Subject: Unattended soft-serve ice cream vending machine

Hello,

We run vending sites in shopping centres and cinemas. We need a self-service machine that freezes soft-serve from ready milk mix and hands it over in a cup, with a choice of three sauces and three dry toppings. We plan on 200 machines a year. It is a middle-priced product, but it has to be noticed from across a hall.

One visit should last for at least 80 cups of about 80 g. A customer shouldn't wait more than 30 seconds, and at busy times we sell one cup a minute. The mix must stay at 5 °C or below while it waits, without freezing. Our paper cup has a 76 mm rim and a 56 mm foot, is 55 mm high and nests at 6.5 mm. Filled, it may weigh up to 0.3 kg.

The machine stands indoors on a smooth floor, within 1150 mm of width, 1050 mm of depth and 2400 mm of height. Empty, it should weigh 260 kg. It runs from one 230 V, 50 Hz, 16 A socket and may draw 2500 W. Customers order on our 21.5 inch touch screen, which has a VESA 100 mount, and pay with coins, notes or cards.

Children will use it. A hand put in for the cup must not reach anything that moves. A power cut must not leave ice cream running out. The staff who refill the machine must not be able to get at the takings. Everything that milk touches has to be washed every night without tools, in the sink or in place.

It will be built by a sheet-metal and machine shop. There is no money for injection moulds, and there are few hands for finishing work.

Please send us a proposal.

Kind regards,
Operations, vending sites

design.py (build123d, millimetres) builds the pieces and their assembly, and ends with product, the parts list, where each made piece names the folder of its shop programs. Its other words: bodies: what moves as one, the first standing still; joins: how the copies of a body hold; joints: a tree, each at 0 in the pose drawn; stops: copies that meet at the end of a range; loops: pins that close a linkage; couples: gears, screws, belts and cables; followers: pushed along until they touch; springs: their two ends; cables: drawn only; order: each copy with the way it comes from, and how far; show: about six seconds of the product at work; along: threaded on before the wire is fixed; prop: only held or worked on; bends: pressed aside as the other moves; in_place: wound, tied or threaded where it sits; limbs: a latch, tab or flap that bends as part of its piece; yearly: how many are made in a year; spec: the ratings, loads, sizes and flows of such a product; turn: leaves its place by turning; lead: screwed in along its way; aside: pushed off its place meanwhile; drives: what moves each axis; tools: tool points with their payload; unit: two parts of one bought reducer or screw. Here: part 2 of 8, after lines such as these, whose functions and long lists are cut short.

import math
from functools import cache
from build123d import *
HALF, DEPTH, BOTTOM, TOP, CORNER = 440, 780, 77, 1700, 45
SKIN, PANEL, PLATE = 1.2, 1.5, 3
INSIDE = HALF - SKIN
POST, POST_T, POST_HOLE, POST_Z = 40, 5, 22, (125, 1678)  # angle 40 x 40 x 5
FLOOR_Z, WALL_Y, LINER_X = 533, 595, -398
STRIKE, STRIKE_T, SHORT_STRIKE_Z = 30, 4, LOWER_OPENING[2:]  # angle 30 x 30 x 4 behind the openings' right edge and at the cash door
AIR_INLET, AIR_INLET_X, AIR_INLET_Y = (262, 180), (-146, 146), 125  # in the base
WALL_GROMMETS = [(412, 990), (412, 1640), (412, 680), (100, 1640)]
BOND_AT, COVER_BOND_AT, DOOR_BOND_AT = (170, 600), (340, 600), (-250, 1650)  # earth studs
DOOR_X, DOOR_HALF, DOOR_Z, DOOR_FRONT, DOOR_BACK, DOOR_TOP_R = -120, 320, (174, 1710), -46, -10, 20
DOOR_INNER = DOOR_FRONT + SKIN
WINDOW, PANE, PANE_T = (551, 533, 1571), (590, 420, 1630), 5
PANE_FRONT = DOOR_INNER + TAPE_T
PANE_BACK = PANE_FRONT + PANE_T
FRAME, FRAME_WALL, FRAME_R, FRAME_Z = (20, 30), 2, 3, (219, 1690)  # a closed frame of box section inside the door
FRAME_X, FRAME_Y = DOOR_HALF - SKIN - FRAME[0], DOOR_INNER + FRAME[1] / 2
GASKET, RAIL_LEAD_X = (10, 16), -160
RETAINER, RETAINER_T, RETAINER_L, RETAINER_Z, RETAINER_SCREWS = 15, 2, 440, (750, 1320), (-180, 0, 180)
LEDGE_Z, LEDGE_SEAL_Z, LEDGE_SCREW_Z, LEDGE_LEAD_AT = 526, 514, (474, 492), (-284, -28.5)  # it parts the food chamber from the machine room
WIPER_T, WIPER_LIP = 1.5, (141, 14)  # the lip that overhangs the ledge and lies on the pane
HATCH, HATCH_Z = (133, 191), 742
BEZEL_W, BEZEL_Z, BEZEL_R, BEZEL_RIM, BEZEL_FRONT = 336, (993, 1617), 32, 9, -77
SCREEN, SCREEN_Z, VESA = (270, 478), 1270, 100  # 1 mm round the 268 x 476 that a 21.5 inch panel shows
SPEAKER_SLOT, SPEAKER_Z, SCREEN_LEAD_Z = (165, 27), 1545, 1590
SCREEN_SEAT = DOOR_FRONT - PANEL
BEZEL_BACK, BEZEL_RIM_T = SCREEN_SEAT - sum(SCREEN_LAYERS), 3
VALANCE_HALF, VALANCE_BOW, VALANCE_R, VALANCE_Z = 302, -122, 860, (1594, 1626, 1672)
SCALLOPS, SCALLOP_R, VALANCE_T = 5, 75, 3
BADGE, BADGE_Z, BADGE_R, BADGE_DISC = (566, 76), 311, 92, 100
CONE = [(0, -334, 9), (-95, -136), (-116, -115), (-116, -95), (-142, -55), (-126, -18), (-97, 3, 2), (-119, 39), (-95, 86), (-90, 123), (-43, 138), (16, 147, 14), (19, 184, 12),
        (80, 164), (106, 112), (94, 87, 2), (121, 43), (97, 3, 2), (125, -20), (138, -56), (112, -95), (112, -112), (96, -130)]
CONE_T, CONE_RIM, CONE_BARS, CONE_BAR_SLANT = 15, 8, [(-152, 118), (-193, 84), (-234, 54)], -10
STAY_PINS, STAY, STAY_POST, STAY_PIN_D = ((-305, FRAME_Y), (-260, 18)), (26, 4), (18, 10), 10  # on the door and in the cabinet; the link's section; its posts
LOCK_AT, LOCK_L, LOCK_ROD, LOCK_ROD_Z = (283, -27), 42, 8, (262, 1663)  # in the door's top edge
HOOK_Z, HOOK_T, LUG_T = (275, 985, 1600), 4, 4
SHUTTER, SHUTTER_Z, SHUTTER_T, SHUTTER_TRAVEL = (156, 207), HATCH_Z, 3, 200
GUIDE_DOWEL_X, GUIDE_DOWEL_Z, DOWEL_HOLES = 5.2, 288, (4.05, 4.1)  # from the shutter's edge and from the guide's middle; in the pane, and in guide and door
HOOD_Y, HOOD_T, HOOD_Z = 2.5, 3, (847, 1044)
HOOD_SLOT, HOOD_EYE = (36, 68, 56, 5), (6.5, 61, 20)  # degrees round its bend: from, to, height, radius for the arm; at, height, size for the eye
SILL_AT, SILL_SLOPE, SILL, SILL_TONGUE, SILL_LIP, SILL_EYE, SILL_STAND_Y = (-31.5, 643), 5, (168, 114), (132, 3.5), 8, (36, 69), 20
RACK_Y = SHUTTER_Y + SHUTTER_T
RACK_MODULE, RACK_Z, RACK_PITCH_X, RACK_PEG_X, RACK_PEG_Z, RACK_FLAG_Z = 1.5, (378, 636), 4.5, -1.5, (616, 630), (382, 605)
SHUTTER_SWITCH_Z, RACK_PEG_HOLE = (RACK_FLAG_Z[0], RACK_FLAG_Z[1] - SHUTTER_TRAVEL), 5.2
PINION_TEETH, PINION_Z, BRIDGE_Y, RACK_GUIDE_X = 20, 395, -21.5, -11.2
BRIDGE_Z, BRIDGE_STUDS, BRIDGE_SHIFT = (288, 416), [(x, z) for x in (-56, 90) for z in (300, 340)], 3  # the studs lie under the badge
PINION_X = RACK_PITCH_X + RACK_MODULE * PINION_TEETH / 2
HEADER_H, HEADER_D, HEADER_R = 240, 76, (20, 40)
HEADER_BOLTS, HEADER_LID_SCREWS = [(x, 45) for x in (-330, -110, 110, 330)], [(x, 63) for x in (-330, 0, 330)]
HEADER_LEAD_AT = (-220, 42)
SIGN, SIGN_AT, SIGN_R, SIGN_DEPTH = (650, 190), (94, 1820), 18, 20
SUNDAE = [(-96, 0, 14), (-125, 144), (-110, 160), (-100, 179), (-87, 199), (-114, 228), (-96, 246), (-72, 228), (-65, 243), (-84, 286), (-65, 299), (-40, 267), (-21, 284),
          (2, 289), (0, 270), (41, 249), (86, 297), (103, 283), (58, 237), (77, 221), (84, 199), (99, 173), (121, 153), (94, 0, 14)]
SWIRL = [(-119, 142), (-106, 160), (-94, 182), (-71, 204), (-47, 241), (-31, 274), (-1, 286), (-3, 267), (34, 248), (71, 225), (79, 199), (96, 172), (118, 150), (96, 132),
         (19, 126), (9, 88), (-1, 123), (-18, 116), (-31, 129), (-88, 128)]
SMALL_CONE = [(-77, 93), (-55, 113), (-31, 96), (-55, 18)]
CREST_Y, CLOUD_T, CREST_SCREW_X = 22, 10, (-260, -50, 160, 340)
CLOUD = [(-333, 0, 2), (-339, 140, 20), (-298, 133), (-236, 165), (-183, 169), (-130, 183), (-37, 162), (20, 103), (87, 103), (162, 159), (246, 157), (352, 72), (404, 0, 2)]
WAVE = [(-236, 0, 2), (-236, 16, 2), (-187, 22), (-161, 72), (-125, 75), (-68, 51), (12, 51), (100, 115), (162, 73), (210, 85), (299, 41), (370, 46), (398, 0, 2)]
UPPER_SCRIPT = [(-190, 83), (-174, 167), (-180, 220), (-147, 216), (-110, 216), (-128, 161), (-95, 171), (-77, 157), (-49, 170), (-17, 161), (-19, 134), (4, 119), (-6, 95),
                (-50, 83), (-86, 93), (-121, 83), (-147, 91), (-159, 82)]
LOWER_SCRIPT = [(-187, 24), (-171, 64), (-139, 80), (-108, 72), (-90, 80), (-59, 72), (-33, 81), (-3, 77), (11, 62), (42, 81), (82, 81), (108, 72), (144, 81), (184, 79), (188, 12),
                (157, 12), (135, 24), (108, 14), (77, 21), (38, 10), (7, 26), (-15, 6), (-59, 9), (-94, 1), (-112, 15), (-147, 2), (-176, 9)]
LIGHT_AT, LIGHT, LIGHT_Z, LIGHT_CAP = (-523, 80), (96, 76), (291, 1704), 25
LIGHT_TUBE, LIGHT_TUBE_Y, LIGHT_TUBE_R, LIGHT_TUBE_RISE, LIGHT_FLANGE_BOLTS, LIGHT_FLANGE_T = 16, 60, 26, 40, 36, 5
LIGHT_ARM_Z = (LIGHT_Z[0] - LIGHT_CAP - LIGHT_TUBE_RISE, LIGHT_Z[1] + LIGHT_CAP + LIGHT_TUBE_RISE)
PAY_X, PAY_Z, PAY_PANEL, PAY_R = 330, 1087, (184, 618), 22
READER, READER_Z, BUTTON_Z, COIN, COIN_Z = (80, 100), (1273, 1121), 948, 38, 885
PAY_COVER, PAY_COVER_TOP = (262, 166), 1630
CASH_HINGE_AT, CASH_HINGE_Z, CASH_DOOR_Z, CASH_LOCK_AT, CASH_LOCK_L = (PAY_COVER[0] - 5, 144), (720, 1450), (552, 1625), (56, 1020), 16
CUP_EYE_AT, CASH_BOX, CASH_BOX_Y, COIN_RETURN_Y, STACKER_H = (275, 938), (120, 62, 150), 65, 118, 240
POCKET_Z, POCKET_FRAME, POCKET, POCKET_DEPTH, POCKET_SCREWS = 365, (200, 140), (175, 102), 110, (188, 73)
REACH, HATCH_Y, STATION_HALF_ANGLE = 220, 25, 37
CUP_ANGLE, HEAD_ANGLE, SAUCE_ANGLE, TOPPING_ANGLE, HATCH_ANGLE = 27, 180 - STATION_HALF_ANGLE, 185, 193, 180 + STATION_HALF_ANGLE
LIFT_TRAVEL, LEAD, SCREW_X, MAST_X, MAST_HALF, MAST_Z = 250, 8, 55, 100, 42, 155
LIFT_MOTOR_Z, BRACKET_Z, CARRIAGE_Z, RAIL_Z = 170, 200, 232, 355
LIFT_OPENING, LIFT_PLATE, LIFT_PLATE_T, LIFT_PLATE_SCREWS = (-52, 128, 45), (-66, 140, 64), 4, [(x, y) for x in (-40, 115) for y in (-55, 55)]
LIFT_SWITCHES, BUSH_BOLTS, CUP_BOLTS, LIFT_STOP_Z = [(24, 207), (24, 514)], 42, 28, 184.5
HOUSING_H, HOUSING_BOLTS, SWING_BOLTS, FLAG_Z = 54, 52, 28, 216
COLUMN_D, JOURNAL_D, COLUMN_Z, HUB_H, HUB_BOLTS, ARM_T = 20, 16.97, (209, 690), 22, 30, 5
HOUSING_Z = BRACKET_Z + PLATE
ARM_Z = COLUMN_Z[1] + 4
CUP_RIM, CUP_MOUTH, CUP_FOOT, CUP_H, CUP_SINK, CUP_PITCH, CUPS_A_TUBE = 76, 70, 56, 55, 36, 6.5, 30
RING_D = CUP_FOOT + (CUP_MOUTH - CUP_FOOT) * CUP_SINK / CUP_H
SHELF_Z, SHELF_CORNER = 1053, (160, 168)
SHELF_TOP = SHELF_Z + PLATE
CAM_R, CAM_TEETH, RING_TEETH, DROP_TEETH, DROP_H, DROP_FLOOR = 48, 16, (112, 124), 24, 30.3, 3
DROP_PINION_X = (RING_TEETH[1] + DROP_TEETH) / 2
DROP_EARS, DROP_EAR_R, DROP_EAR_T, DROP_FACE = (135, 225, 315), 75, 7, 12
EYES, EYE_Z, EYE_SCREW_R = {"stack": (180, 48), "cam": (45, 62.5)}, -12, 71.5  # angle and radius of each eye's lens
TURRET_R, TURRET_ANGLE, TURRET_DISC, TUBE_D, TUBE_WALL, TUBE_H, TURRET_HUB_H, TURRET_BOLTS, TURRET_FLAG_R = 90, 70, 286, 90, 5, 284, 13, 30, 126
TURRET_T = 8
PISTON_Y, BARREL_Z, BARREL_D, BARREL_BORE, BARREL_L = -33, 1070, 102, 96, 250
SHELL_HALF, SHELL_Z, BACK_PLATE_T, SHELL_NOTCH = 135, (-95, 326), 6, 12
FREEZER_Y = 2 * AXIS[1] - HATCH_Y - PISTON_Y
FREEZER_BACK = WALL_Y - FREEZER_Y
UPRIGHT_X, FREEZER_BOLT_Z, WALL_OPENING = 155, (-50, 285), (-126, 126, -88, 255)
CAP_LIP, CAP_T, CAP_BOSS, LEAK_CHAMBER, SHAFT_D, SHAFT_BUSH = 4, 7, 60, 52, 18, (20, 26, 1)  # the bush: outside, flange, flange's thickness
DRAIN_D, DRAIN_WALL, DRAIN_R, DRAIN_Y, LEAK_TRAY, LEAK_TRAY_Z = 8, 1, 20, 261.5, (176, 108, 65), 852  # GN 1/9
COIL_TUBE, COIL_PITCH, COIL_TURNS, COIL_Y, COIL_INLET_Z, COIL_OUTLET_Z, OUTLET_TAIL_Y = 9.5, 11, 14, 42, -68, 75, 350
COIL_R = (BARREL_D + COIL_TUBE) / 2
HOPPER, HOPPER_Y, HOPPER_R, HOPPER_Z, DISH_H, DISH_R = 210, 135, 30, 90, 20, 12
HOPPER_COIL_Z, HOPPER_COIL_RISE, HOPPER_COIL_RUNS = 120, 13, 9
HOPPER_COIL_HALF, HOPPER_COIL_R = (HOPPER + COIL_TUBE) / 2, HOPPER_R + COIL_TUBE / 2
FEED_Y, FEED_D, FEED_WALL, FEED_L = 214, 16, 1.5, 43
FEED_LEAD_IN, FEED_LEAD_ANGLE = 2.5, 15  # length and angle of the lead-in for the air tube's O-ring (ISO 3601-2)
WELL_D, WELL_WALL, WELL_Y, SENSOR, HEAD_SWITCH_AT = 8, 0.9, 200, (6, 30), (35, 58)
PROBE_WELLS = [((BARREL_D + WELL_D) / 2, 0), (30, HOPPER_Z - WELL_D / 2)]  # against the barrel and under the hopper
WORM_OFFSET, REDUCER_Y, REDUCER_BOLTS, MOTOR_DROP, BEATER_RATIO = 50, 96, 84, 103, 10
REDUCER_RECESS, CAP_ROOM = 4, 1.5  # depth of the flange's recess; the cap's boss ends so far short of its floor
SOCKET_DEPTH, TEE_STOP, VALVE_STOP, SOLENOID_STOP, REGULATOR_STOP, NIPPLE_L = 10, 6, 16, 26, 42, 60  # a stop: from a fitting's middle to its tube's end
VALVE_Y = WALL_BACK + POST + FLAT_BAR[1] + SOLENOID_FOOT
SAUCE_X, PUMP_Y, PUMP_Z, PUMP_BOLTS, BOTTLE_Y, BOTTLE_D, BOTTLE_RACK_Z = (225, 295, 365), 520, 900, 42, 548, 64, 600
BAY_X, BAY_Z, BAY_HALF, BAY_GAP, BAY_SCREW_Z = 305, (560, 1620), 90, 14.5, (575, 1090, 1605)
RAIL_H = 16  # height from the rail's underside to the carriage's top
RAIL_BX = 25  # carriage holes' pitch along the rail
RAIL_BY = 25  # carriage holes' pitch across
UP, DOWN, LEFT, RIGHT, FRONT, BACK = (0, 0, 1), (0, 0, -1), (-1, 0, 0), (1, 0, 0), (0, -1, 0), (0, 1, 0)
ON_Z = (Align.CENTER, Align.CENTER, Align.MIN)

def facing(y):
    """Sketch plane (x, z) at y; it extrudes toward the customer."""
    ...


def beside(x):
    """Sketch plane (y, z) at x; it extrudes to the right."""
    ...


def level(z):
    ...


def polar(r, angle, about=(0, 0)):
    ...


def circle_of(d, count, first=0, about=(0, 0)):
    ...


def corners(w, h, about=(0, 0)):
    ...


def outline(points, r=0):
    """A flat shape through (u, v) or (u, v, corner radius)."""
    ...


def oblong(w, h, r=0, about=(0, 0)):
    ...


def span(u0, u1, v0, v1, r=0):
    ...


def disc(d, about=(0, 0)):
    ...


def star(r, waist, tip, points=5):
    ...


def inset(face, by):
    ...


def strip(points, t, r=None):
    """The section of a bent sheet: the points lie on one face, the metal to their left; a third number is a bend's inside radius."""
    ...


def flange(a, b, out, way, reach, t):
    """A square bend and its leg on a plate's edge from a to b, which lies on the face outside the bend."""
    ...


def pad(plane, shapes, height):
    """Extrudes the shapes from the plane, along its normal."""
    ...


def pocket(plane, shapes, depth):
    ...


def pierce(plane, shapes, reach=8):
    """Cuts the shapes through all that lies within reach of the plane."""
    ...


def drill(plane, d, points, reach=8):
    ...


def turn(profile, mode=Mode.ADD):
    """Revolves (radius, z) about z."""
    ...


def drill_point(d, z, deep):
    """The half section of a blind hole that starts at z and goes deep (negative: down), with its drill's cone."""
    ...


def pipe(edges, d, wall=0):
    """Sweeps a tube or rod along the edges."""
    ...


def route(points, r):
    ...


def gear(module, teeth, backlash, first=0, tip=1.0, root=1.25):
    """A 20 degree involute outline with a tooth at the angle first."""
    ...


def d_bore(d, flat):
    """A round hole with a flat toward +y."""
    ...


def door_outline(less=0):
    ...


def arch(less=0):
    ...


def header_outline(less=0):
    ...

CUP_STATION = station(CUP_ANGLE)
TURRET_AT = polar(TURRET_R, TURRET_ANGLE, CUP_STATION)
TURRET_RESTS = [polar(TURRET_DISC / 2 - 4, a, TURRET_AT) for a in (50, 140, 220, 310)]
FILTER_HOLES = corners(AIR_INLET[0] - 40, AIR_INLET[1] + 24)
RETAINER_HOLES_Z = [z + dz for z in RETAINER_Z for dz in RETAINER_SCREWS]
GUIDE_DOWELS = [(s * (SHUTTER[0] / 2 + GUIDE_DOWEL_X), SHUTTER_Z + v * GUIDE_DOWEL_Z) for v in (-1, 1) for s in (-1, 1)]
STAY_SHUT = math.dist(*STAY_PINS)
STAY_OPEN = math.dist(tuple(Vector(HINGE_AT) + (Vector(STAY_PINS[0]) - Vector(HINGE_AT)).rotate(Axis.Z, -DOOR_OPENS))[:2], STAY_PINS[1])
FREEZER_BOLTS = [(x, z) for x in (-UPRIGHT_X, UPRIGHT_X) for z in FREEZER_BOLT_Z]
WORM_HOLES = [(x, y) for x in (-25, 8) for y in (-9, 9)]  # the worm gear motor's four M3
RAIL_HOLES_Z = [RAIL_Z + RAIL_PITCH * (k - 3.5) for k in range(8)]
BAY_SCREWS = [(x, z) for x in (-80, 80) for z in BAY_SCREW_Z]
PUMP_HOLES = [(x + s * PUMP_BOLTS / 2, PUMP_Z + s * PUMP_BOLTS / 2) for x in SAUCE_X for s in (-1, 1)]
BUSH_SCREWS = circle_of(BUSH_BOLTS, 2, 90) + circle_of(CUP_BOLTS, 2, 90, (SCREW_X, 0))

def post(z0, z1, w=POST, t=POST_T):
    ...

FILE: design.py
@cache
def make_back_wall():
    with BuildPart() as wall:
        pad(level(FLOOR_Z - PANEL), strip([(-INSIDE, WALL_Y + 22), (-INSIDE, WALL_Y), (INSIDE, WALL_Y), (INSIDE, WALL_Y + 22)], PANEL), POST_Z[1] - FLOOR_Z + PANEL)
        drill(facing(WALL_Y), 9, [(DOOR_X + x, BARREL_Z + z) for x, z in FREEZER_BOLTS])
        pierce(facing(WALL_Y), Pos(DOOR_X, BARREL_Z) * span(*WALL_OPENING, 10))  # reducer and refrigerant lines
        drill(facing(WALL_Y), 32, WALL_GROMMETS)
        drill(facing(WALL_Y), 7.1, [(BAY_X + x, z) for x, z in BAY_SCREWS])  # clinch standoffs M4
        drill(facing(WALL_Y), 4, [BOND_AT])  # clinch stud M4
    return wall.part


@cache
def make_liner():
    with BuildPart() as liner:
        pad(level(FLOOR_Z), strip([(LINER_X + SKIN, PANEL), (LINER_X + SKIN, WALL_Y), (LINER_X - 22, WALL_Y)], SKIN), POST_Z[1] - FLOOR_Z)
    return liner.part


@cache
def make_cup_shelf():
    with BuildPart() as shelf:
        x0, y0, x1, y1 = SHELF_CORNER[0] + 2 * PLATE, SHELF_CORNER[1] + 2 * PLATE, INSIDE - 2 * PLATE, WALL_Y - 2 * PLATE
        pad(level(SHELF_Z), span(x0, x1, y0, y1), PLATE)
        for a, b, out in (((x0, y0), (x1, y0), FRONT), ((x0, y1), (x1, y1), BACK), ((x0, y0), (x0, y1), LEFT), ((x1, y0), (x1, y1), RIGHT)):
            flange((*a, SHELF_TOP), (*b, SHELF_TOP), out, DOWN, 22, PLATE)
        drill(level(SHELF_Z), TUBE_D - 2 * TUBE_WALL, [CUP_STATION])
        drill(level(SHELF_Z), 6.4, circle_of(2 * CAM_R, 4, 45, CUP_STATION))
        drill(level(SHELF_Z), 3, [polar(DROP_EAR_R, a, CUP_STATION) for a in DROP_EARS])  # M3
        drill(level(SHELF_Z), 4.5, TURRET_RESTS)
        drill(level(SHELF_Z), 11, [TURRET_AT])
        drill(level(SHELF_Z), 3.4, [(TURRET_AT[0] + v, TURRET_AT[1] - u) for u, v in WORM_HOLES])
        drill(level(SHELF_Z), 8, [polar(TURRET_FLAG_R, TURRET_ANGLE, TURRET_AT)])  # M8 x 1
    return shelf.part


@cache
def make_pump_bracket():
    with BuildPart() as bracket:
        x0, x1 = SAUCE_X[0] - 40, SAUCE_X[-1] + 40
        pad(level(PUMP_Z - 32), strip([(x0 - 22, WALL_Y - 2), (x0, WALL_Y - 2), (x0, PUMP_Y), (x1, PUMP_Y), (x1, WALL_Y - 2), (x1 + 22, WALL_Y - 2)], 2), 64)
        drill(facing(PUMP_Y), 33, [(x, PUMP_Z) for x in SAUCE_X])
        drill(facing(PUMP_Y), 5.4, PUMP_HOLES)  # clinch nuts M4
    return bracket.part


@cache
def make_bottle_rack():
    with BuildPart() as rack:
        pad(beside(SAUCE_X[0] - 45), strip([(WALL_Y, BOTTLE_RACK_Z - 25), (WALL_Y, BOTTLE_RACK_Z), (BOTTLE_Y - 45, BOTTLE_RACK_Z), (BOTTLE_Y - 45, BOTTLE_RACK_Z - 15)], PANEL), SAUCE_X[-1] - SAUCE_X[0] + 90)
        drill(level(BOTTLE_RACK_Z), BOTTLE_D + 1, [(x, BOTTLE_Y) for x in SAUCE_X])
    return rack.part


@cache
def make_filter_frame():
    with BuildPart() as frame:
        w, h = AIR_INLET
        pad(level(0), oblong(w + 24, h + 44, 6), PANEL)
        pierce(level(0), [oblong(w / 2 - 10, h, 8, (s * w / 4, 0)) for s in (-1, 1)])
        drill(level(0), 3.4, FILTER_HOLES)
    return frame.part


# ---------------------------------------------------------------- payment column

def payment_openings():
    pierce(level(0), [oblong(*READER, 1, (0, z - PAY_Z)) for z in READER_Z] + [disc(COIN, (0, COIN_Z - PAY_Z)), disc(16.2, (0, BUTTON_Z - PAY_Z))])


@cache
def make_payment_backing():
    with BuildPart() as backing:
        pad(level(0), oblong(*PAY_PANEL, PAY_R), 3)
        payment_openings()
    return backing.part


@cache
def make_payment_plate():
    with BuildPart() as plate:
        pad(level(0), inset(oblong(*PAY_PANEL, PAY_R), 15), 2)
        payment_openings()
    return plate.part


@cache
def make_payment_ring():
    with BuildPart() as ring:
        pad(level(0), inset(oblong(*PAY_PANEL, PAY_R), 4) - inset(oblong(*PAY_PANEL, PAY_R), 11), 8)
    return ring.part


@cache
def make_payment_cover():
    with BuildPart() as cover:
        x, y = PAY_COVER
        pad(level(FLOOR_Z), strip([(x + SKIN, CASH_HINGE_AT[1] + 2), (x + SKIN, y - SKIN), (INSIDE, y - SKIN)], SKIN), PAY_COVER_TOP - FLOOR_Z)
        drill(facing(y), 8.2, [CUP_EYE_AT])
    return cover.part


def lock_hole():
    """The double-D hole of a 19 mm cam lock."""
    return disc(19.3) & oblong(30, 16.3)


@cache
def make_cash_door():
    with BuildPart() as door:
        pad(beside(PAY_COVER[0]), span(PANEL + STRIKE + 2.5, CASH_HINGE_AT[1] - 1, *CASH_DOOR_Z, 3), PANEL)
        pierce(beside(PAY_COVER[0]), [Pos(*CASH_LOCK_AT) * lock_hole(), *[oblong(11, 78, 1, (CASH_HINGE_AT[1], z)) for z in CASH_HINGE_Z]])
    return door.part


@cache
def make_pocket_frame():
    with BuildPart() as frame:
        pad(facing(0), oblong(*POCKET_FRAME, 2) - oblong(*POCKET), PANEL)
        drill(facing(0), 3.4, corners(*POCKET_SCREWS))
    return frame.part


@cache
def make_pocket_wall():
    with BuildPart() as wall:
        w = POCKET[0] / 2 + 1
        pad(level(-POCKET[1] / 2), strip([(w, 0), (w, POCKET_DEPTH), (-w, POCKET_DEPTH), (-w, 0)], 1), POCKET[1])
    return wall.part


@cache
def make_pocket_floor():
    with BuildPart() as floor:
        pad(level(-POCKET[1] / 2), span(-POCKET[0] / 2 - 1, POCKET[0] / 2 + 1, 0, POCKET_DEPTH), -1)
    return floor.part


@cache
def make_pocket_hood():
    with BuildPart() as hood:
        pad(beside(-POCKET[0] / 2), strip([(0.5, POCKET[1] / 2 - 1), (42, -14), (62, -14)], 1), POCKET[0])
    return hood.part


# ---------------------------------------------------------------- door

def window_opening():
    """A tongue of the door's steel hangs down into it, and carries the screen."""
    return span(-WINDOW[0] / 2, WINDOW[0] / 2, *WINDOW[1:]) - arch(2)


def cone_seat():
    return Pos(0, HATCH_Z) * inset(outline(CONE, 40), -0.4)


@cache
def make_door_face():
    with BuildPart() as face:
        pad(facing(DOOR_INNER), door_outline(), SKIN)
        pierce(facing(DOOR_INNER), window_opening())
        pierce(facing(DOOR_INNER), cone_seat())  # the plaque seats on the pane
        drill(facing(DOOR_INNER), 4, [*BRIDGE_STUDS, DOOR_BOND_AT])  # clinch studs M4
        drill(facing(DOOR_INNER), 4.5, corners(VESA, VESA, (0, SCREEN_Z)))
        drill(facing(DOOR_INNER), 22, [(0, SCREEN_LEAD_Z)])
        drill(facing(DOOR_INNER), DOWEL_HOLES[1], GUIDE_DOWELS[2:])  # behind the screen
    return face.part


def door_rim():
    pad(facing(DOOR_BACK), strip([(0, DOOR_Z[0]), (DOOR_HALF, DOOR_Z[0], CORNER - SKIN), (DOOR_HALF, DOOR_Z[1], DOOR_TOP_R - SKIN), (0, DOOR_Z[1])], SKIN), DOOR_BACK - DOOR_INNER)


@cache
def make_lock_rim():
    with BuildPart() as rim:
        door_rim()
        pierce(level(DOOR_Z[1]), Pos(*LOCK_AT) * lock_hole())
    return rim.part


@cache
def make_hinge_rim():
    with BuildPart() as rim:
        door_rim()
        mirror(about=Plane.YZ, mode=Mode.REPLACE)
    return rim.part


def frame_section(w, h):
    return oblong(w, h, FRAME_R) - oblong(w - 2 * FRAME_WALL, h - 2 * FRAME_WALL, FRAME_R - FRAME_WALL)


@cache
def make_door_stile():
    with BuildPart() as stile:
        pad(level(FRAME_Z[0]), frame_section(*FRAME), FRAME_Z[1] - FRAME_Z[0])
        drill(beside(-FRAME[0] / 2), 3.5, [(0, z) for z in (*RETAINER_HOLES_Z, *LEDGE_SCREW_Z)], 4)
    return stile.part


@cache
def make_door_rail():
    """One piece serves above and below: the lock and the edge light's lead pass the upper one, and the shutter's rack dips into the lower."""
    with BuildPart() as rail:
        pad(beside(-FRAME_X), frame_section(*FRAME[::-1]), 2 * FRAME_X)
        drill(level(0), 20, [(0, 0), (LOCK_AT[0], LOCK_AT[1] - FRAME_Y)], FRAME[0])
        drill(level(0), 12, [(RAIL_LEAD_X, 0)], FRAME[0])
    return rail.part


@cache
def make_rod_lug():
    """A pair holds each hook between them, and the lock rod turns in their holes."""
    with BuildPart() as lug:
        reach = FRAME_X - LOCK_AT[0]
        pad(level(0), outline([(reach, -9), (reach, 9), (-9, 9, 9), (-9, -9, 9)]) - disc(11.8), LUG_T)
    return lug.part


@cache
def make_lock_rod():
    with BuildPart() as rod:
        pad(level(LOCK_ROD_Z[0]), oblong(LOCK_ROD, LOCK_ROD), LOCK_ROD_Z[1] - LOCK_ROD_Z[0])
    return rod.part


@cache
def make_pane_retainer():
    with BuildPart() as angle:
        post(-RETAINER_L / 2, RETAINER_L / 2, RETAINER, RETAINER_T)
        drill(beside(0), 4.5, [(FRAME_Y - PANE_BACK, z) for z in RETAINER_SCREWS], 4)
    return angle.part


def rack_notch(play):
    return span(-6 - play, RACK_PITCH_X + RACK_MODULE + play, PANE_FRONT, RACK_Y + 12 + play)


@cache
def make_door_ledge():
    """Closes the door's hollow under the window, and carries the gasket's cross piece."""
    with BuildPart() as ledge:
        bend, guides = 2 * PANEL, SHUTTER[0] / 2 + 11
        x, y0, y1 = FRAME_X - bend, PANE_BACK + 1, DOOR_INNER + FRAME[1] - bend
        pad(level(LEDGE_Z), span(-x, x, y0, y1), -PANEL)
        flange((-x, y1, LEDGE_Z), (x, y1, LEDGE_Z), BACK, DOWN, 22, PANEL)
        for s in (-1, 1):
            flange((s * x, y0, LEDGE_Z), (s * x, y1 - 1, LEDGE_Z), (s, 0, 0), DOWN, LEDGE_Z - LEDGE_SCREW_Z[0] + 7, PANEL)
        pierce(level(LEDGE_Z), [span(-guides, guides, PANE_FRONT, PANE_BACK + WIPER_LIP[1] + 1.5), rack_notch(2)], 2)
        drill(level(LEDGE_Z), 12, [LEDGE_LEAD_AT, LOCK_AT], 2)
        drill(beside(0), 4.5, [(FRAME_Y, z) for z in LEDGE_SCREW_Z], DOOR_HALF)
    return ledge.part


@cache
def make_ledge_wiper():
    """Lies on the ledge and closes round pane, guides, rack, lock rod and leads. The shutter bends its middle lip aside."""
    with BuildPart() as wiper:
        w = SHUTTER[0] / 2
        pad(level(LEDGE_Z), span(-FRAME_X, FRAME_X, PANE_BACK, DOOR_INNER + FRAME[1] - 2 * PANEL), WIPER_T)
        for reach, deep in ((w + 10.2, 6.8), (WIPER_LIP[0] / 2 + 0.5, WIPER_LIP[1])):  # room for the guides, and the slits that free the lip
            pierce(level(LEDGE_Z), [span(*sorted((s * WIPER_LIP[0] / 2, s * reach)), PANE_FRONT, PANE_BACK + deep) for s in (-1, 1)])
        pierce(level(LEDGE_Z), [rack_notch(0.5), disc(9.5, LEDGE_LEAD_AT), disc(11.6, LOCK_AT)])
    return wiper.part


@cache
def make_door_stay():
    """Its eye turns on the door, and the end of its slot stops the door on the cabinet's post, so that the hinges carry no stop."""
    with BuildPart() as stay:
        (w, t), hole = STAY, STAY_PIN_D + 0.4
        pad(level(0), span(-w / 2, STAY_OPEN + w / 2 + 3, -w / 2, w / 2, w / 2), t)
        pierce(level(0), [disc(hole), span(STAY_SHUT - hole, STAY_OPEN + STAY_PIN_D / 2 - 0.2, -hole / 2, hole / 2, hole / 2)])
    return stay.part


@cache
def make_stay_post():
    with BuildPart() as stay_post:
        (d, h), r = STAY_POST, STAY_PIN_D / 2
        top = h + STAY[1] + 0.5
        turn([(2.5, 0), (d / 2 - 0.5, 0), (d / 2, 0.5), (d / 2, h), (r, h), (r, top - 0.3), (r - 0.3, top), (2.5, top)])  # M5
    return stay_post.part


def pane_holes():
    """The screen's screws and grommet pass without touching. The upper dowels locate the pane in the door, and all four the shutter's guides on the pane."""
    drill(facing(PANE_FRONT), 12, corners(VESA, VESA, (0, SCREEN_Z)))
    drill(facing(PANE_FRONT), 32, [(0, SCREEN_LEAD_Z)])
    drill(facing(PANE_FRONT), DOWEL_HOLES[0], GUIDE_DOWELS)


@cache
def make_window():
    with BuildPart() as pane:
        pad(facing(PANE_BACK), span(-PANE[0] / 2, PANE[0] / 2, *PANE[1:], 8), PANE_T)
        pierce(facing(PANE_BACK), oblong(*HATCH, 2, (0, HATCH_Z)))
        pane_holes()
    return pane.part


@cache
def make_screen_back():
    with BuildPart() as plate:
        pad(facing(DOOR_FRONT), arch(), PANEL)
        drill(facing(DOOR_FRONT), 4.5, corners(VESA, VESA, (0, SCREEN_Z)))  # VESA 100
        drill(facing(DOOR_FRONT), 22, [(0, SCREEN_LEAD_Z)])
    return plate.part


@cache
def make_screen_band():
    with BuildPart() as band:
        w, (z0, z1) = BEZEL_W / 2, BEZEL_Z
        pad(facing(SCREEN_SEAT), strip([(0.15, z0), (w, z0, BEZEL_R - SKIN), (w, z1, w - SKIN), (-w, z1, w - SKIN), (-w, z0, BEZEL_R - SKIN), (-0.15, z0)], SKIN), SCREEN_SEAT - BEZEL_BACK)
    return band.part


def bezel_layer(y, t, less):
    pad(facing(y), arch(less), t)
    pierce(facing(y), [oblong(*SCREEN, 1, (0, SCREEN_Z)), oblong(*SPEAKER_SLOT, SPEAKER_SLOT[1] / 2, (0, SPEAKER_Z))])


@cache
def make_bezel_rim():
    with BuildPart() as rim:
        bezel_layer(BEZEL_BACK, BEZEL_RIM_T, 0)
    return rim.part


@cache
def make_bezel_face():
    with BuildPart() as face:
        bezel_layer(BEZEL_BACK - BEZEL_RIM_T, BEZEL_BACK - BEZEL_RIM_T - BEZEL_FRONT, BEZEL_RIM)
    return face.part


@cache
def make_cone_rim():
    with BuildPart() as rim:
        pad(level(0), outline(CONE, 40) - oblong(*HATCH, 2), CONE_T)
    return rim.part

@cache
def make_cone_face():
    with BuildPart() as face:
        pad(level(0), inset(outline(CONE, 40), CONE_RIM) - oblong(*HATCH, 2), 3)
    return face.part


@cache
def make_bar(length, width, t):
    with BuildPart() as bar:
        with BuildSketch():
            SlotOverall(length, width)
        extrude(amount=t)
    return bar.part


@cache
def make_round_plaque(d, t):
    with BuildPart() as plaque:
        Cylinder(d / 2, t, align=ON_Z)
    return plaque.part


@cache
def make_badge():
    with BuildPart() as badge:
        with BuildSketch():
            SlotOverall(*BADGE)
            Circle(BADGE_R)
        extrude(amount=3)
    return badge.part


@cache
def make_valance_bar():
    with BuildPart() as bar:
        pad(level(VALANCE_Z[2]), disc(2 * VALANCE_R + 6, (0, VALANCE_BOW + VALANCE_R)) & span(-VALANCE_HALF - 2, VALANCE_HALF + 2, -200, DOOR_FRONT), 25)
    return bar.part


@cache
def make_valance():
    with BuildPart() as valance:
        (tip, cusp, top), centre = VALANCE_Z, (0, VALANCE_BOW + VALANCE_R)
        half = math.degrees(math.asin(VALANCE_HALF / VALANCE_R))
        bow = (disc(2 * VALANCE_R, centre) - disc(2 * (VALANCE_R - VALANCE_T), centre)) & outline([centre, polar(1200, -90 - half, centre), polar(1200, -90 + half, centre)])
        pad(level(tip - 1), bow, top - tip + 1)
        keep = Solid.make_box(800, 300, 100, Plane((-400, -200, cusp)))
        for k in range(SCALLOPS):
            angle = -90 + 2 * half * (k - (SCALLOPS - 1) / 2) / SCALLOPS
            keep += Solid.make_cylinder(SCALLOP_R, 30, Plane((*polar(VALANCE_R - 20, angle, centre), tip + SCALLOP_R), x_dir=UP, z_dir=(*polar(1, angle), 0)))
        add(keep, mode=Mode.INTERSECT)
    return valance.part


@cache
def make_lock_hook():
    with BuildPart() as hook:
        catch = PANEL + STRIKE_T - LOCK_AT[1] + 0.2
        pad(level(0), outline([(-9, -9, 9), (9, -9, 9), (9, 5, 6), (5, 14), (5, catch, 1), (19, catch + 0.8, 1), (19, catch + 8), (-7, catch + 12, 8), (-7, 14), (-9, 5, 6)], 3), HOOK_T)
        pierce(level(0), oblong(LOCK_ROD + 0.3, LOCK_ROD + 0.3))
    return hook.part


@cache
def make_shutter():
    """Its upper half is a frame, which carries the hood and stands behind the hatch when it is open."""
    with BuildPart() as shutter:
        w, z0, z1 = SHUTTER[0] / 2, SHUTTER_Z - SHUTTER[1] / 2, SHUTTER_Z + SHUTTER[1] / 2 + SHUTTER_TRAVEL
        pad(level(0), outline([(-w, z1), (-w, z0), (-15, z0), (-15, RACK_PEG_Z[0] - 10), (15, RACK_PEG_Z[0] - 10), (15, z0), (w, z0), (w, z1)], 4), SHUTTER_T)
        pierce(level(0), shutter_opening())
        drill(level(0), RACK_PEG_HOLE, [(RACK_PEG_X, z) for z in RACK_PEG_Z])
    return shutter.part


def shutter_opening():
    return oblong(*HATCH, 4, (0, HATCH_Z + SHUTTER_TRAVEL))


@cache
def make_hood():
    """Comes down round the cup as the shutter opens, so that a hand reaches the cup and nothing else."""
    with BuildPart() as hood:
        w, (z0, z1), centre, (first, last, high, r), (angle, eye_z, eye) = HATCH[0] / 2, HOOD_Z, (0, HOOD_Y), HOOD_SLOT, HOOD_EYE
        pad(level(z0), strip([(-w, RACK_Y), (-w, HOOD_Y + w), (w, HOOD_Y + w), (w, RACK_Y)], HOOD_T, w), z1 - z0)
        pocket(level(z0), outline([centre, polar(2 * w, first, centre), polar(2 * w, last, centre)]), high)
        fillet([edge for edge in hood.edges().filter_by(GeomType.LINE) if abs(edge.center().Z - z0 - high) < 0.01], r)
        pocket(Plane((*centre, z0 + eye_z), x_dir=UP, z_dir=(*polar(1, angle), 0)), disc(eye), 2 * w)
    return hood.part


@cache
def make_hood_roof():
    with BuildPart() as roof:
        w = HATCH[0] / 2 + HOOD_T
        pad(level(HOOD_Z[1]), outline([(-w, RACK_Y), (w, RACK_Y), (w, HOOD_Y + w, w), (-w, HOOD_Y + w, w)]), HOOD_T)
    return roof.part


@cache
def make_sill():
    """Lies under the waiting cup, reaches to the shutter, and slopes back to the drip pan."""
    with BuildPart() as sill:
        (w, d), (tongue, reach), (eye, high) = SILL, SILL_TONGUE, SILL_EYE
        x = w / 2 - 2 * SKIN
        pad(level(0), outline([(-tongue / 2, 0), (tongue / 2, 0), (tongue / 2, reach), (x, reach), (x, d), (-x, d), (-x, reach), (-tongue / 2, reach)]), -SKIN)
        for s in (-1, 1):
            flange((s * x, reach, -SKIN), (s * x, d, -SKIN), (s, 0, 0), UP, SILL_LIP, SKIN)
        pad(beside(w / 2), outline([(eye - 15, 5), (eye + 15, 5), (eye + 15, high + 15, 8), (eye - 15, high + 15, 8)]), -SKIN)
        drill(beside(w / 2), 18.3, [SILL_EYE])
    return sill.part


@cache
def make_sill_stand():
    with BuildPart() as stand:
        slope = math.radians(SILL_SLOPE)
        top = SILL_AT[1] - SKIN / math.cos(slope) - (SILL_STAND_Y + 2 - SILL_AT[0]) * math.tan(slope)
        pad(beside(-45), strip([(SILL_STAND_Y, top), (SILL_STAND_Y, FLOOR_Z), (SILL_STAND_Y + 22, FLOOR_Z)], 2), 90)
    return stand.part


SHUTTER_GUIDE = [(0.4, 0), (10, 0), (10, 6.6), (-7, 6.6), (-7, 3.6), (0.4, 3.6)]


@cache
def make_shutter_guide():
    with BuildPart() as guide:
        half = SHUTTER[1] / 2 + SHUTTER_TRAVEL + 8
        pad(level(-half), outline(SHUTTER_GUIDE), 2 * half)
        drill(facing(0), DOWEL_HOLES[1], [(GUIDE_DOWEL_X, s * GUIDE_DOWEL_Z) for s in (-1, 1)])
    return guide.part


@cache
def make_shutter_rack():
    with BuildPart() as rack:
        pitch, slope, m = math.pi * RACK_MODULE, math.tan(math.radians(20)), RACK_MODULE
        pad(facing(RACK_Y + 10), span(-6, RACK_PITCH_X + m, *RACK_Z), 10)
        gap = [(RACK_PITCH_X + h, s * (pitch / 4 + 0.1 + h * slope)) for h, s in ((-1.25 * m, -1), (1.2 * m, -1), (1.2 * m, 1), (-1.25 * m, 1))]
        pocket(facing(RACK_Y + 10), [Pos(0, PINION_Z + k * pitch) * outline(gap) for k in range(-3, 46)], 10)
        pad(facing(RACK_Y), [disc(RACK_PEG_HOLE - 0.3, (RACK_PEG_X, z)) for z in RACK_PEG_Z], SHUTTER_T - 0.4)
        drill(facing(RACK_Y), 2.3, [(RACK_PEG_X, z) for z in RACK_FLAG_Z], 12)
        pocket(facing(RACK_Y + 10), [disc(6, (RACK_PEG_X, z)) for z in RACK_FLAG_Z], 0.6)
    return rack.part


@cache
def make_shutter_pinion():
    with BuildPart() as pinion:
        pad(level(0), gear(RACK_MODULE, PINION_TEETH, 0.2) - d_bore(6.1, 5.6), 9)
    return pinion.part


@cache
def make_shutter_bridge():
    with BuildPart() as bridge:
        pad(level(BRIDGE_Z[0]), strip([(-68, DOOR_INNER), (-37.5, DOOR_INNER), (-37.5, BRIDGE_Y), (72, BRIDGE_Y), (72, DOOR_INNER), (102, DOOR_INNER)], 2.5), BRIDGE_Z[1] - BRIDGE_Z[0])
        pierce(facing(DOOR_INNER), [oblong(4.5 + 2 * BRIDGE_SHIFT, 4.5, 2.25, p) for p in BRIDGE_STUDS])  # pinion and post are set to the rack before the nuts are tightened
        drill(facing(BRIDGE_Y), 11, [(PINION_X, PINION_Z)])
        drill(facing(BRIDGE_Y), 3.4, [(PINION_X - u, PINION_Z + v) for u, v in WORM_HOLES])
        drill(facing(BRIDGE_Y), 4.5, [(RACK_GUIDE_X, PINION_Z)])
        drill(facing(BRIDGE_Y), 8, [(RACK_PEG_X, z) for z in SHUTTER_SWITCH_Z])  # M8 x 1
    return bridge.part


@cache
def make_rack_guide():
    with BuildPart() as guide:
        turn([(2, 0), (5, 0), (5, 10.5), (4.5, 11), (2, 11)])  # M4
    return guide.part


# ---------------------------------------------------------------- header, crest and light box

@cache
def make_header_face():
    with BuildPart() as face:
        pad(facing(SKIN), header_outline() - oblong(*SIGN, SIGN_R, (SIGN_AT[0], SIGN_AT[1] - TOP)), SKIN)
    return face.part


@cache
def make_header_band():
    with BuildPart() as band:
        low, high = (r - SKIN for r in HEADER_R)
        pad(facing(HEADER_D), strip([(0.15, 0), (HALF, 0, low), (HALF, HEADER_H, high), (-HALF, HEADER_H, high), (-HALF, 0, low), (-0.15, 0)], SKIN), HEADER_D - SKIN)
        drill(level(0), 8.7, HEADER_BOLTS)  # clinch nuts M6
        drill(level(0), 20, [HEADER_LEAD_AT])
        drill(level(HEADER_H), 4.5, HEADER_LID_SCREWS)
        drill(beside(-HALF), 5.5, [(LIGHT_TUBE_Y, LIGHT_ARM_Z[1] - TOP + s * LIGHT_FLANGE_BOLTS / 2) for s in (-1, 1)])
        drill(beside(-HALF), 10, [(LIGHT_TUBE_Y, LIGHT_ARM_Z[1] - TOP)])
    return band.part


@cache
def make_header_back():
    with BuildPart() as back:
        x, z0, z1 = HALF - HEADER_R[1] - 2, 3 * SKIN + 0.3, HEADER_H - 3 * SKIN
        pad(facing(HEADER_D), header_outline(SKIN + 0.4) & span(-HALF, HALF, z0, z1), SKIN)
        flange((-x, HEADER_D, z1), (x, HEADER_D, z1), UP, FRONT, 24, SKIN)
        flange((-x, HEADER_D, z0), (x, HEADER_D, z0), DOWN, FRONT, 16, SKIN)
        drill(level(HEADER_H), 5.4, HEADER_LID_SCREWS)  # clinch nuts M4
    return back.part


@cache
def make_crest_angle():
    with BuildPart() as angle:
        pad(beside(CREST_SCREW_X[0] - 30), strip([(CREST_Y + CLOUD_T, 40), (CREST_Y + CLOUD_T, 0), (CREST_Y + CLOUD_T + 22, 0)], 2), CREST_SCREW_X[-1] - CREST_SCREW_X[0] + 55)
        drill(facing(CREST_Y + CLOUD_T), 4.5, [(x, 24) for x in CREST_SCREW_X])
    return angle.part


@cache
def make_sign_frame():
    with BuildPart() as frame:
        pad(level(0), inset(oblong(*SIGN, SIGN_R), -10) - oblong(*SIGN, SIGN_R), SIGN_DEPTH)
    return frame.part


@cache
def make_sign_panel():
    with BuildPart() as panel:
        pad(level(0), inset(oblong(*SIGN, SIGN_R), -10), 3)
    return panel.part


@cache
def make_sign_ring(less, t):
    with BuildPart() as ring:
        pad(level(0), oblong(SIGN[0] - 2 * less, SIGN[1] - 2 * less, SIGN_R - 3) - oblong(SIGN[0] - 2 * less - 10, SIGN[1] - 2 * less - 10, SIGN_R - 8), t)
    return ring.part


@cache
def make_heart():
    with BuildPart() as heart:
        pad(level(0), outline([(0, -30, 3), (36, 6), (17, 30), (0, 17, 1), (-17, 30), (-36, 6)], 15), 3)
    return heart.part


@cache
def make_star(r, t):
    with BuildPart() as plaque:
        pad(level(0), star(r, 0.56, r / 7), t)
    return plaque.part


@cache
def make_sundae():
    with BuildPart() as sundae:
        pad(level(0), outline(SUNDAE, 8), 25)
    return sundae.part


@cache
def make_swirl():
    with BuildPart() as swirl:
        pad(level(0), outline(SWIRL, 14), 5)
    return swirl.part


@cache
def make_small_cone():
    with BuildPart() as cone:
        pad(level(0), outline([*SMALL_CONE[:3], (*SMALL_CONE[3], 3)], 14), 5)
    return cone.part


@cache
def make_cloud():
    with BuildPart() as cloud:
        pad(level(0), outline(CLOUD, 110), CLOUD_T)
        drill(level(0), 4, [(x, 24) for x in CREST_SCREW_X], CLOUD_T)  # M4
    return cloud.part


@cache
def make_wave():
    with BuildPart() as wave:
        pad(level(0), outline(WAVE, 40), 5)
    return wave.part


@cache
def make_upper_script_board():
    with BuildPart() as board:
        pad(level(0), outline(UPPER_SCRIPT, 14), 20)
    return board.part


@cache
def make_lower_script_board():
    with BuildPart() as board:
        pad(level(0), outline(LOWER_SCRIPT, 16), 15)
    return board.part


@cache
def make_light_box():
    with BuildPart() as box:
        pad(level(LIGHT_Z[0]), oblong(*LIGHT, 3) - oblong(LIGHT[0] - 6, LIGHT[1] - 6), LIGHT_Z[1] - LIGHT_Z[0])
    return box.part


@cache
def make_light_cap():
    with BuildPart() as cap:
        pad(level(0), oblong(*LIGHT, 3) - disc(LIGHT_TUBE + 0.4, (0, LIGHT_TUBE_Y - LIGHT_AT[1])), LIGHT_CAP)
    return cap.part


LIGHT_TUBE_PATH = [(-LIGHT_FLANGE_T, 0, 0), (LIGHT_AT[0] + HALF, 0, 0), (LIGHT_AT[0] + HALF, 0, LIGHT_TUBE_RISE + LIGHT_CAP)]


@cache
def make_light_tube():
    with BuildPart() as tube:
        pipe(route(LIGHT_TUBE_PATH, LIGHT_TUBE_R), LIGHT_TUBE, 1.5)
    return tube.part


@cache
def make_light_flange():
    with BuildPart() as plate:
        pad(beside(0), oblong(26, LIGHT_FLANGE_BOLTS + 18, 6), -LIGHT_FLANGE_T)
        drill(beside(0), 5, [(0, s * LIGHT_FLANGE_BOLTS / 2) for s in (-1, 1)])  # M5
        drill(beside(0), 10, [(0, 0)])
    return plate.part


# ---------------------------------------------------------------- lift and arm; the origin is on the swing axis, at the floor

@cache
def make_lift_plate():
    with BuildPart() as plate:
        x0, x1, half = LIFT_PLATE
        pad(level(FLOOR_Z), span(x0, x1, -half, half, 8), LIFT_PLATE_T)
        drill(level(FLOOR_Z), 5.5, LIFT_PLATE_SCREWS)
        drill(level(FLOOR_Z), 31, [(0, 0)])
        drill(level(FLOOR_Z), 15, [(SCREW_X, 0)])
        drill(level(FLOOR_Z), 3, BUSH_SCREWS)  # M3
    return plate.part


@cache
def make_mast():
    with BuildPart() as mast:
        pad(level(MAST_Z), strip([(MAST_X + 25, MAST_HALF), (MAST_X, MAST_HALF), (MAST_X, -MAST_HALF), (MAST_X + 25, -MAST_HALF)], PLATE), FLOOR_Z - MAST_Z)
        drill(beside(MAST_X), 3, [(0, z) for z in RAIL_HOLES_Z])  # M3
        drill(beside(MAST_X), 8, LIFT_SWITCHES)  # M8 x 1
    return mast.part


@cache
def make_lift_motor_shelf():
    with BuildPart() as shelf:
        pad(level(LIFT_MOTOR_Z), outline([(SCREW_X - 24, -24, 4), (MAST_X, -34), (MAST_X, 34), (SCREW_X - 24, 24, 4)]), LIFT_PLATE_T)
        drill(level(LIFT_MOTOR_Z), 22.4, [(SCREW_X, 0)])  # NEMA 17
        drill(level(LIFT_MOTOR_Z), 3.4, corners(31, 31, (SCREW_X, 0)))
    return shelf.part


@cache
def make_lift_stop():
    """Stands round the lead screw; the nut lands on it 2 mm below the lowest station."""
    with BuildPart() as stop:
        seat = LIFT_MOTOR_Z + LIFT_PLATE_T
        turn([(4.5, seat - 1.5), (10.5, seat - 1.5), (11, seat - 1), (11, seat), (14, seat), (14, LIFT_STOP_Z - 1), (13, LIFT_STOP_Z), (4.5, LIFT_STOP_Z)])
    return stop.part


@cache
def make_carriage_bracket():
    with BuildPart() as bracket:
        x = MAST_X - RAIL_H
        pad(facing(32), strip([(-32, BRACKET_Z), (x, BRACKET_Z), (x, CARRIAGE_Z + 30)], PLATE), 64)
        drill(beside(x), 3.4, corners(RAIL_BY, RAIL_BX, (0, CARRIAGE_Z)))
        drill(level(BRACKET_Z), 22.4, [(0, 0)])
        drill(level(BRACKET_Z), 3.2, circle_of(SWING_BOLTS, 4))
        drill(level(BRACKET_Z), 3, circle_of(HOUSING_BOLTS, 4, 45))  # M3
        drill(level(BRACKET_Z), 10.5, [(SCREW_X, 0)])
        drill(level(BRACKET_Z), 3, circle_of(16, 4, 0, (SCREW_X, 0)))  # M3
    return bracket.part


@cache
def make_swing_housing():
    with BuildPart() as housing:
        h = HOUSING_H
        turn([(18, 0), (31, 0), (31, 5), (22, 5), (22, h - 0.5), (21.5, h), (15.5, h), (15.02, h - 0.5), (15.02, h - 14), (13, h - 14), (13, h - 21), (18, h - 21)])  # seat of two 6903
        drill(level(0), 3.8, circle_of(HOUSING_BOLTS, 4, 45), 5)  # it centres itself on the gearbox's shaft before these screws go in
        pocket(beside(-25), disc(8, (0, FLAG_Z - HOUSING_Z)), 12)  # M8 x 1: the key's way in, then the home switch
    return housing.part


@cache
def make_column():
    with BuildPart() as column:
        (z0, z1), r, j, seat = COLUMN_Z, COLUMN_D / 2, JOURNAL_D / 2, HOUSING_Z + HOUSING_H
        turn([(0, z0), (j - 0.5, z0), (j, z0 + 0.5), (j, seat), (r, seat), (r, z1 - 0.5), (r - 0.5, z1), (0, z1)])
        turn(drill_point(8, z0, 17), Mode.SUBTRACT)
        pocket(beside(0), disc(4, (0, FLAG_Z)), -r)  # M4
        drill(facing(0), 5, [(0, z1 - 9)], r + 1)
    return column.part


@cache
def make_column_bush():
    """Its raised lip keeps drips out, and its lower end is the lift's top stop. It bears on a short land, and shifts 1.5 each way to where the raised column stands."""
    with BuildPart() as bush:
        turn([(11, -26), (13, -26), (13.5, -25), (13.5, 0), (27, 0), (27, 4), (14, 4), (14, 14), (12, 16), (10.15, 16), (10.15, 4), (11, 2)])
        drill(level(0), 6, circle_of(BUSH_BOLTS, 2, 90))
    return bush.part


@cache
def make_screw_cup():
    with BuildPart() as cup:
        turn([(0, 12), (0, -14), (6.8, -14), (7.35, -13), (7.35, 0), (19, 0), (19, 4), (9, 4), (9, 11), (8, 12)])
        turn(drill_point(9, -14, 19), Mode.SUBTRACT)
        drill(level(0), 3.4, circle_of(CUP_BOLTS, 2, 90))
    return cup.part


@cache
def make_arm_hub():
    with BuildPart() as hub:
        z0 = ARM_Z - HUB_H
        turn([(10.02, z0 + 0.5), (10.5, z0), (19.5, z0), (20, z0 + 0.5), (20, ARM_Z), (7, ARM_Z), (7, COLUMN_Z[1]), (10.02, COLUMN_Z[1])])
        drill(facing(0), 5, [(0, COLUMN_Z[1] - 9)], 21)
        drill(level(ARM_Z), 4, circle_of(HUB_BOLTS, 4, CUP_ANGLE + 18), HUB_H)  # M4
    return hub.part


@cache
def make_arm():
    with BuildPart() as arm:
        with BuildSketch():
            Polygon((0, -20), (REACH, -10), (REACH, 10), (0, 20), align=None)
            Circle(22)
            with Locations((REACH, 0)):
                Circle(RING_D / 2 + 8)
                Circle(RING_D / 2, mode=Mode.SUBTRACT)
            with PolarLocations(HUB_BOLTS / 2, 4, 18):
                Circle(2.25, mode=Mode.SUBTRACT)
        extrude(amount=ARM_T)
    return arm.part


# ---------------------------------------------------------------- cup dropper and turret; the dropper's z = 0 is the shelf's underside

@cache
def make_dropper_housing():
    with BuildPart() as housing:
        low, ears, drive = -DROP_H - DROP_FLOOR, [polar(DROP_EAR_R, a) for a in DROP_EARS], (DROP_PINION_X, 0)
        pad(level(low), [disc(135), oblong(58, 34, 6, (DROP_PINION_X + 6, 0))], -low)
        pad(level(0), [disc(16, p) for p in ears] + [disc(16, polar(DROP_EAR_R - 8, a)) for a in DROP_EARS], -DROP_EAR_T)
        eyes = [Plane((*polar(62, a), EYE_Z), x_dir=UP, z_dir=(*polar(1, a), 0)) for a, r in EYES.values()]
        for eye in eyes:
            pad(eye, span(-10, 8, -8, 8, 2), 14)
        pocket(level(-DROP_H), [disc(RING_TEETH[1] + 2.8), oblong(50, 28, 4, (DROP_PINION_X + 6, 0))], DROP_H)
        drill(level(low), CUP_RIM + 4, [(0, 0)])
        drill(level(low), 6.4, circle_of(2 * CAM_R, 4, 45))
        drill(level(low), 11, [drive])
        drill(level(low), 3.4, [(DROP_PINION_X - u, v) for u, v in WORM_HOLES if u < 0], 4)
        drill(level(0), 3.4, ears)
        for eye in eyes:
            pocket(eye, disc(8.3), 15)
        pocket(level(EYE_Z), [disc(2.3, polar(EYE_SCREW_R, a)) for a, r in EYES.values()], -11)
    return housing.part


@cache
def make_drop_ring():
    with BuildPart() as ring:
        pad(level(-DROP_H), gear(1, RING_TEETH[1], 0.2) - gear(1, RING_TEETH[0], -0.2, tip=1.25, root=0.8), DROP_FACE)
    return ring.part


@cache
def make_drop_cam():
    """The cup lies toward -x, and the cam turns once for each cup, always the same way. The stack sinks from the wedge's back onto the ledge;
    then the wedge enters between two rims, takes the stack and pushes the lowest cup off."""
    with BuildPart() as cam:
        sector = lambda a, b: disc(25) & outline([(0, 0), *[polar(20, a + (b - a) * k / 4) for k in range(5)]])
        turn([(0, -DROP_H - DROP_FLOOR), (3, -DROP_H - DROP_FLOOR), (3, -18), (9.4, -18), (9.4, -3), (7, -0.4), (3, -0.4), (3, PLATE - 0.3), (0, PLATE - 0.3)])
        pad(level(-DROP_H), gear(1, CAM_TEETH, 0.2), DROP_H - 18)
        pad(level(-17), sector(-135, 40), 1.5)
        wedge = Solid.extrude(Rot(0, 0, 30) * (facing(20) * outline([(13, -10.4), (13, -9.5), (-13, -9.5), (-13, -17.8)])), Vector(*polar(40, -60), 0))
        add(wedge & Solid.extrude(level(-19) * sector(40, 200).faces()[0], (0, 0, 12)))
    return cam.part


@cache
def make_drop_pinion():
    with BuildPart() as pinion:
        pad(level(0), gear(1, DROP_TEETH, 0.2, 180 / DROP_TEETH) - d_bore(6.1, 5.6), DROP_FACE + 0.5)
    return pinion.part


@cache
def make_turret_rest():
    """Stands 0.5 under the turret's rim, so that a hand which fills the tubes can't bend the motor's shaft."""
    with BuildPart() as rest:
        turn([(2, 0), (6, 0), (6, TURRET_HUB_H - 0.5), (5, TURRET_HUB_H + 0.5), (2, TURRET_HUB_H + 0.5)])  # M4
    return rest.part


@cache
def make_turret_hub():
    with BuildPart() as hub:
        turn([(3, 0), (7.5, 0), (8, 0.5), (8, 8), (20, 8), (20, TURRET_HUB_H), (3, TURRET_HUB_H)])
        pocket(facing(0), disc(4, (0, 4.5)), -9)  # M4
        drill(level(TURRET_HUB_H), 4, circle_of(TURRET_BOLTS, 3, 30), 5)  # M4
    return hub.part


def turret_disc():
    pad(level(0), disc(TURRET_DISC), TURRET_T)
    drill(level(0), TUBE_D - 2 * TUBE_WALL + 2, circle_of(2 * TURRET_R, 3, 180))  # the tubes are cemented on end, and their widest bore leaves no ledge


@cache
def make_turret_base():
    with BuildPart() as base:
        turret_disc()
        drill(level(0), 4.5, circle_of(TURRET_BOLTS, 3, 30 - TURRET_ANGLE))
        drill(level(0), 4, circle_of(2 * TURRET_FLAG_R, 3))  # M4
    return base.part


@cache
def make_turret_top():
    with BuildPart() as top:
        turret_disc()
        drill(level(0), 64, [(0, 0)])
    return top.part


@cache
def make_tube(d, wall, length):
    with BuildPart() as tube:
        with BuildSketch():
            Circle(d / 2)
            Circle(d / 2 - wall, mode=Mode.SUBTRACT)
        extrude(amount=length)
    return tube.part


# ---------------------------------------------------------------- freezer; its round pieces lie along their own z, which is the barrel's y

@cache
def make_barrel():
    with BuildPart() as barrel:
        add(make_tube(BARREL_D, (BARREL_D - BARREL_BORE) / 2, BARREL_L - CAP_LIP))
        pocket(facing(0), disc(FEED_D + 0.2, (0, FEED_Y)), BARREL_D)
    return barrel.part


@cache
def make_barrel_cap():
    """Butt-welded to the barrel. Its boss centres the reducer, which seats on the back plate alone, and holds a chamber from which what passes the boot seal drains."""
    with BuildPart() as cap:
        r, boss, end = BARREL_BORE / 2, CAP_BOSS / 2 - 0.03, FREEZER_BACK - BARREL_L + REDUCER_RECESS - CAP_ROOM
        turn([(SHAFT_BUSH[0] / 2, 0), (r - 3, 0), (r, -3), (r, -CAP_LIP), (BARREL_D / 2, -CAP_LIP), (BARREL_D / 2, CAP_T), (boss, CAP_T), (boss, end - 0.5), (boss - 0.5, end),
              (LEAK_CHAMBER / 2, end), (LEAK_CHAMBER / 2, CAP_T), (SHAFT_BUSH[0] / 2, CAP_T)])
        pocket(facing(0), disc(DRAIN_D + 0.1, (0, DRAIN_Y - BARREL_L)), -CAP_BOSS)
    return cap.part


FEED_BORE = FEED_D - 2 * FEED_WALL
FEED_MOUTH = FEED_BORE + 2 * FEED_LEAD_IN * math.tan(math.radians(FEED_LEAD_ANGLE))


@cache
def make_feed_tube():
    """Leads the mix from the hopper into the barrel. Its mouth is wider than the air tube's O-ring, and the lead-in's edges are polished round."""
    with BuildPart() as tube:
        turn([(FEED_BORE / 2, 0), (FEED_D / 2, 0), (FEED_D / 2, FEED_L), (FEED_MOUTH / 2, FEED_L), (FEED_BORE / 2, FEED_L - FEED_LEAD_IN)])
    return tube.part


DRAIN_PATH = [(0, DRAIN_Y, -LEAK_CHAMBER / 2), (0, DRAIN_Y, -120), (0, DRAIN_Y - 35, -138)]


@cache
def make_drain_tube():
    with BuildPart() as tube:
        pipe(route(DRAIN_PATH, DRAIN_R), DRAIN_D, DRAIN_WALL)
    return tube.part


@cache
def make_freezer_face():
    with BuildPart() as face:
        pad(facing(PLATE), span(-SHELL_HALF, SHELL_HALF, *SHELL_Z), PLATE)
        drill(facing(0), BARREL_D + 0.2, [(0, 0)])
    return face.part


INLET_TAIL_Y = VALVE_Y - VALVE_STOP - FREEZER_Y
COIL_END_Y = COIL_Y + COIL_PITCH * COIL_TURNS
COIL_INLET = [(-COIL_R, INLET_TAIL_Y, COIL_INLET_Z), (-COIL_R, COIL_Y, COIL_INLET_Z), (-COIL_R, COIL_Y, 0)]
COIL_OUTLET = [(-COIL_R, COIL_END_Y, 0), (-COIL_R, COIL_END_Y, COIL_OUTLET_Z), (-COIL_R, OUTLET_TAIL_Y, COIL_OUTLET_Z)]
HOPPER_COIL_TOP = HOPPER_COIL_Z + HOPPER_COIL_RISE * HOPPER_COIL_RUNS
HOPPER_COIL = [(-HOPPER_COIL_HALF, INLET_TAIL_Y, HOPPER_COIL_Z),
               *[(x, y, HOPPER_COIL_Z + HOPPER_COIL_RISE * ((k + 1) // 2)) for k, (x, y) in enumerate((corners(2 * HOPPER_COIL_HALF, 2 * HOPPER_COIL_HALF, (0, HOPPER_Y)) * HOPPER_COIL_RUNS)[:2 * HOPPER_COIL_RUNS])],
               (HOPPER_COIL_HALF, OUTLET_TAIL_Y, HOPPER_COIL_TOP)]
TAILS = [(x, z) for x, y, z in (COIL_INLET[0], COIL_OUTLET[-1], HOPPER_COIL[0], HOPPER_COIL[-1])]


@cache
def make_freezer_back():
    with BuildPart() as back:
        pad(facing(FREEZER_BACK), span(-UPRIGHT_X - 16, UPRIGHT_X + 16, *SHELL_Z, 6), BACK_PLATE_T)
        drill(facing(FREEZER_BACK), CAP_BOSS + 0.2, [(0, 0)])
        drill(facing(FREEZER_BACK), 9, FREEZER_BOLTS)
        drill(facing(FREEZER_BACK), 6, corners(REDUCER_BOLTS, REDUCER_BOLTS))  # M6
        drill(facing(FREEZER_BACK), 14, TAILS)
        drill(facing(FREEZER_BACK), WELL_D + 0.2, [*PROBE_WELLS, HEAD_SWITCH_AT])
    return back.part

@cache
def make_freezer_shell():
    with BuildPart() as shell:
        (z0, z1), deep = SHELL_Z, FREEZER_BACK - BACK_PLATE_T - PLATE
        pad(facing(deep / 2), strip([(0, z0), (SHELL_HALF, z0), (SHELL_HALF, z1)], 2), deep)
        pierce(level(z0), [oblong(SHELL_NOTCH, 2 * SHELL_NOTCH, 0, (0, s * deep / 2)) for s in (-1, 1)])  # the drain leaves by one, the foam is poured through the other
    return shell.part
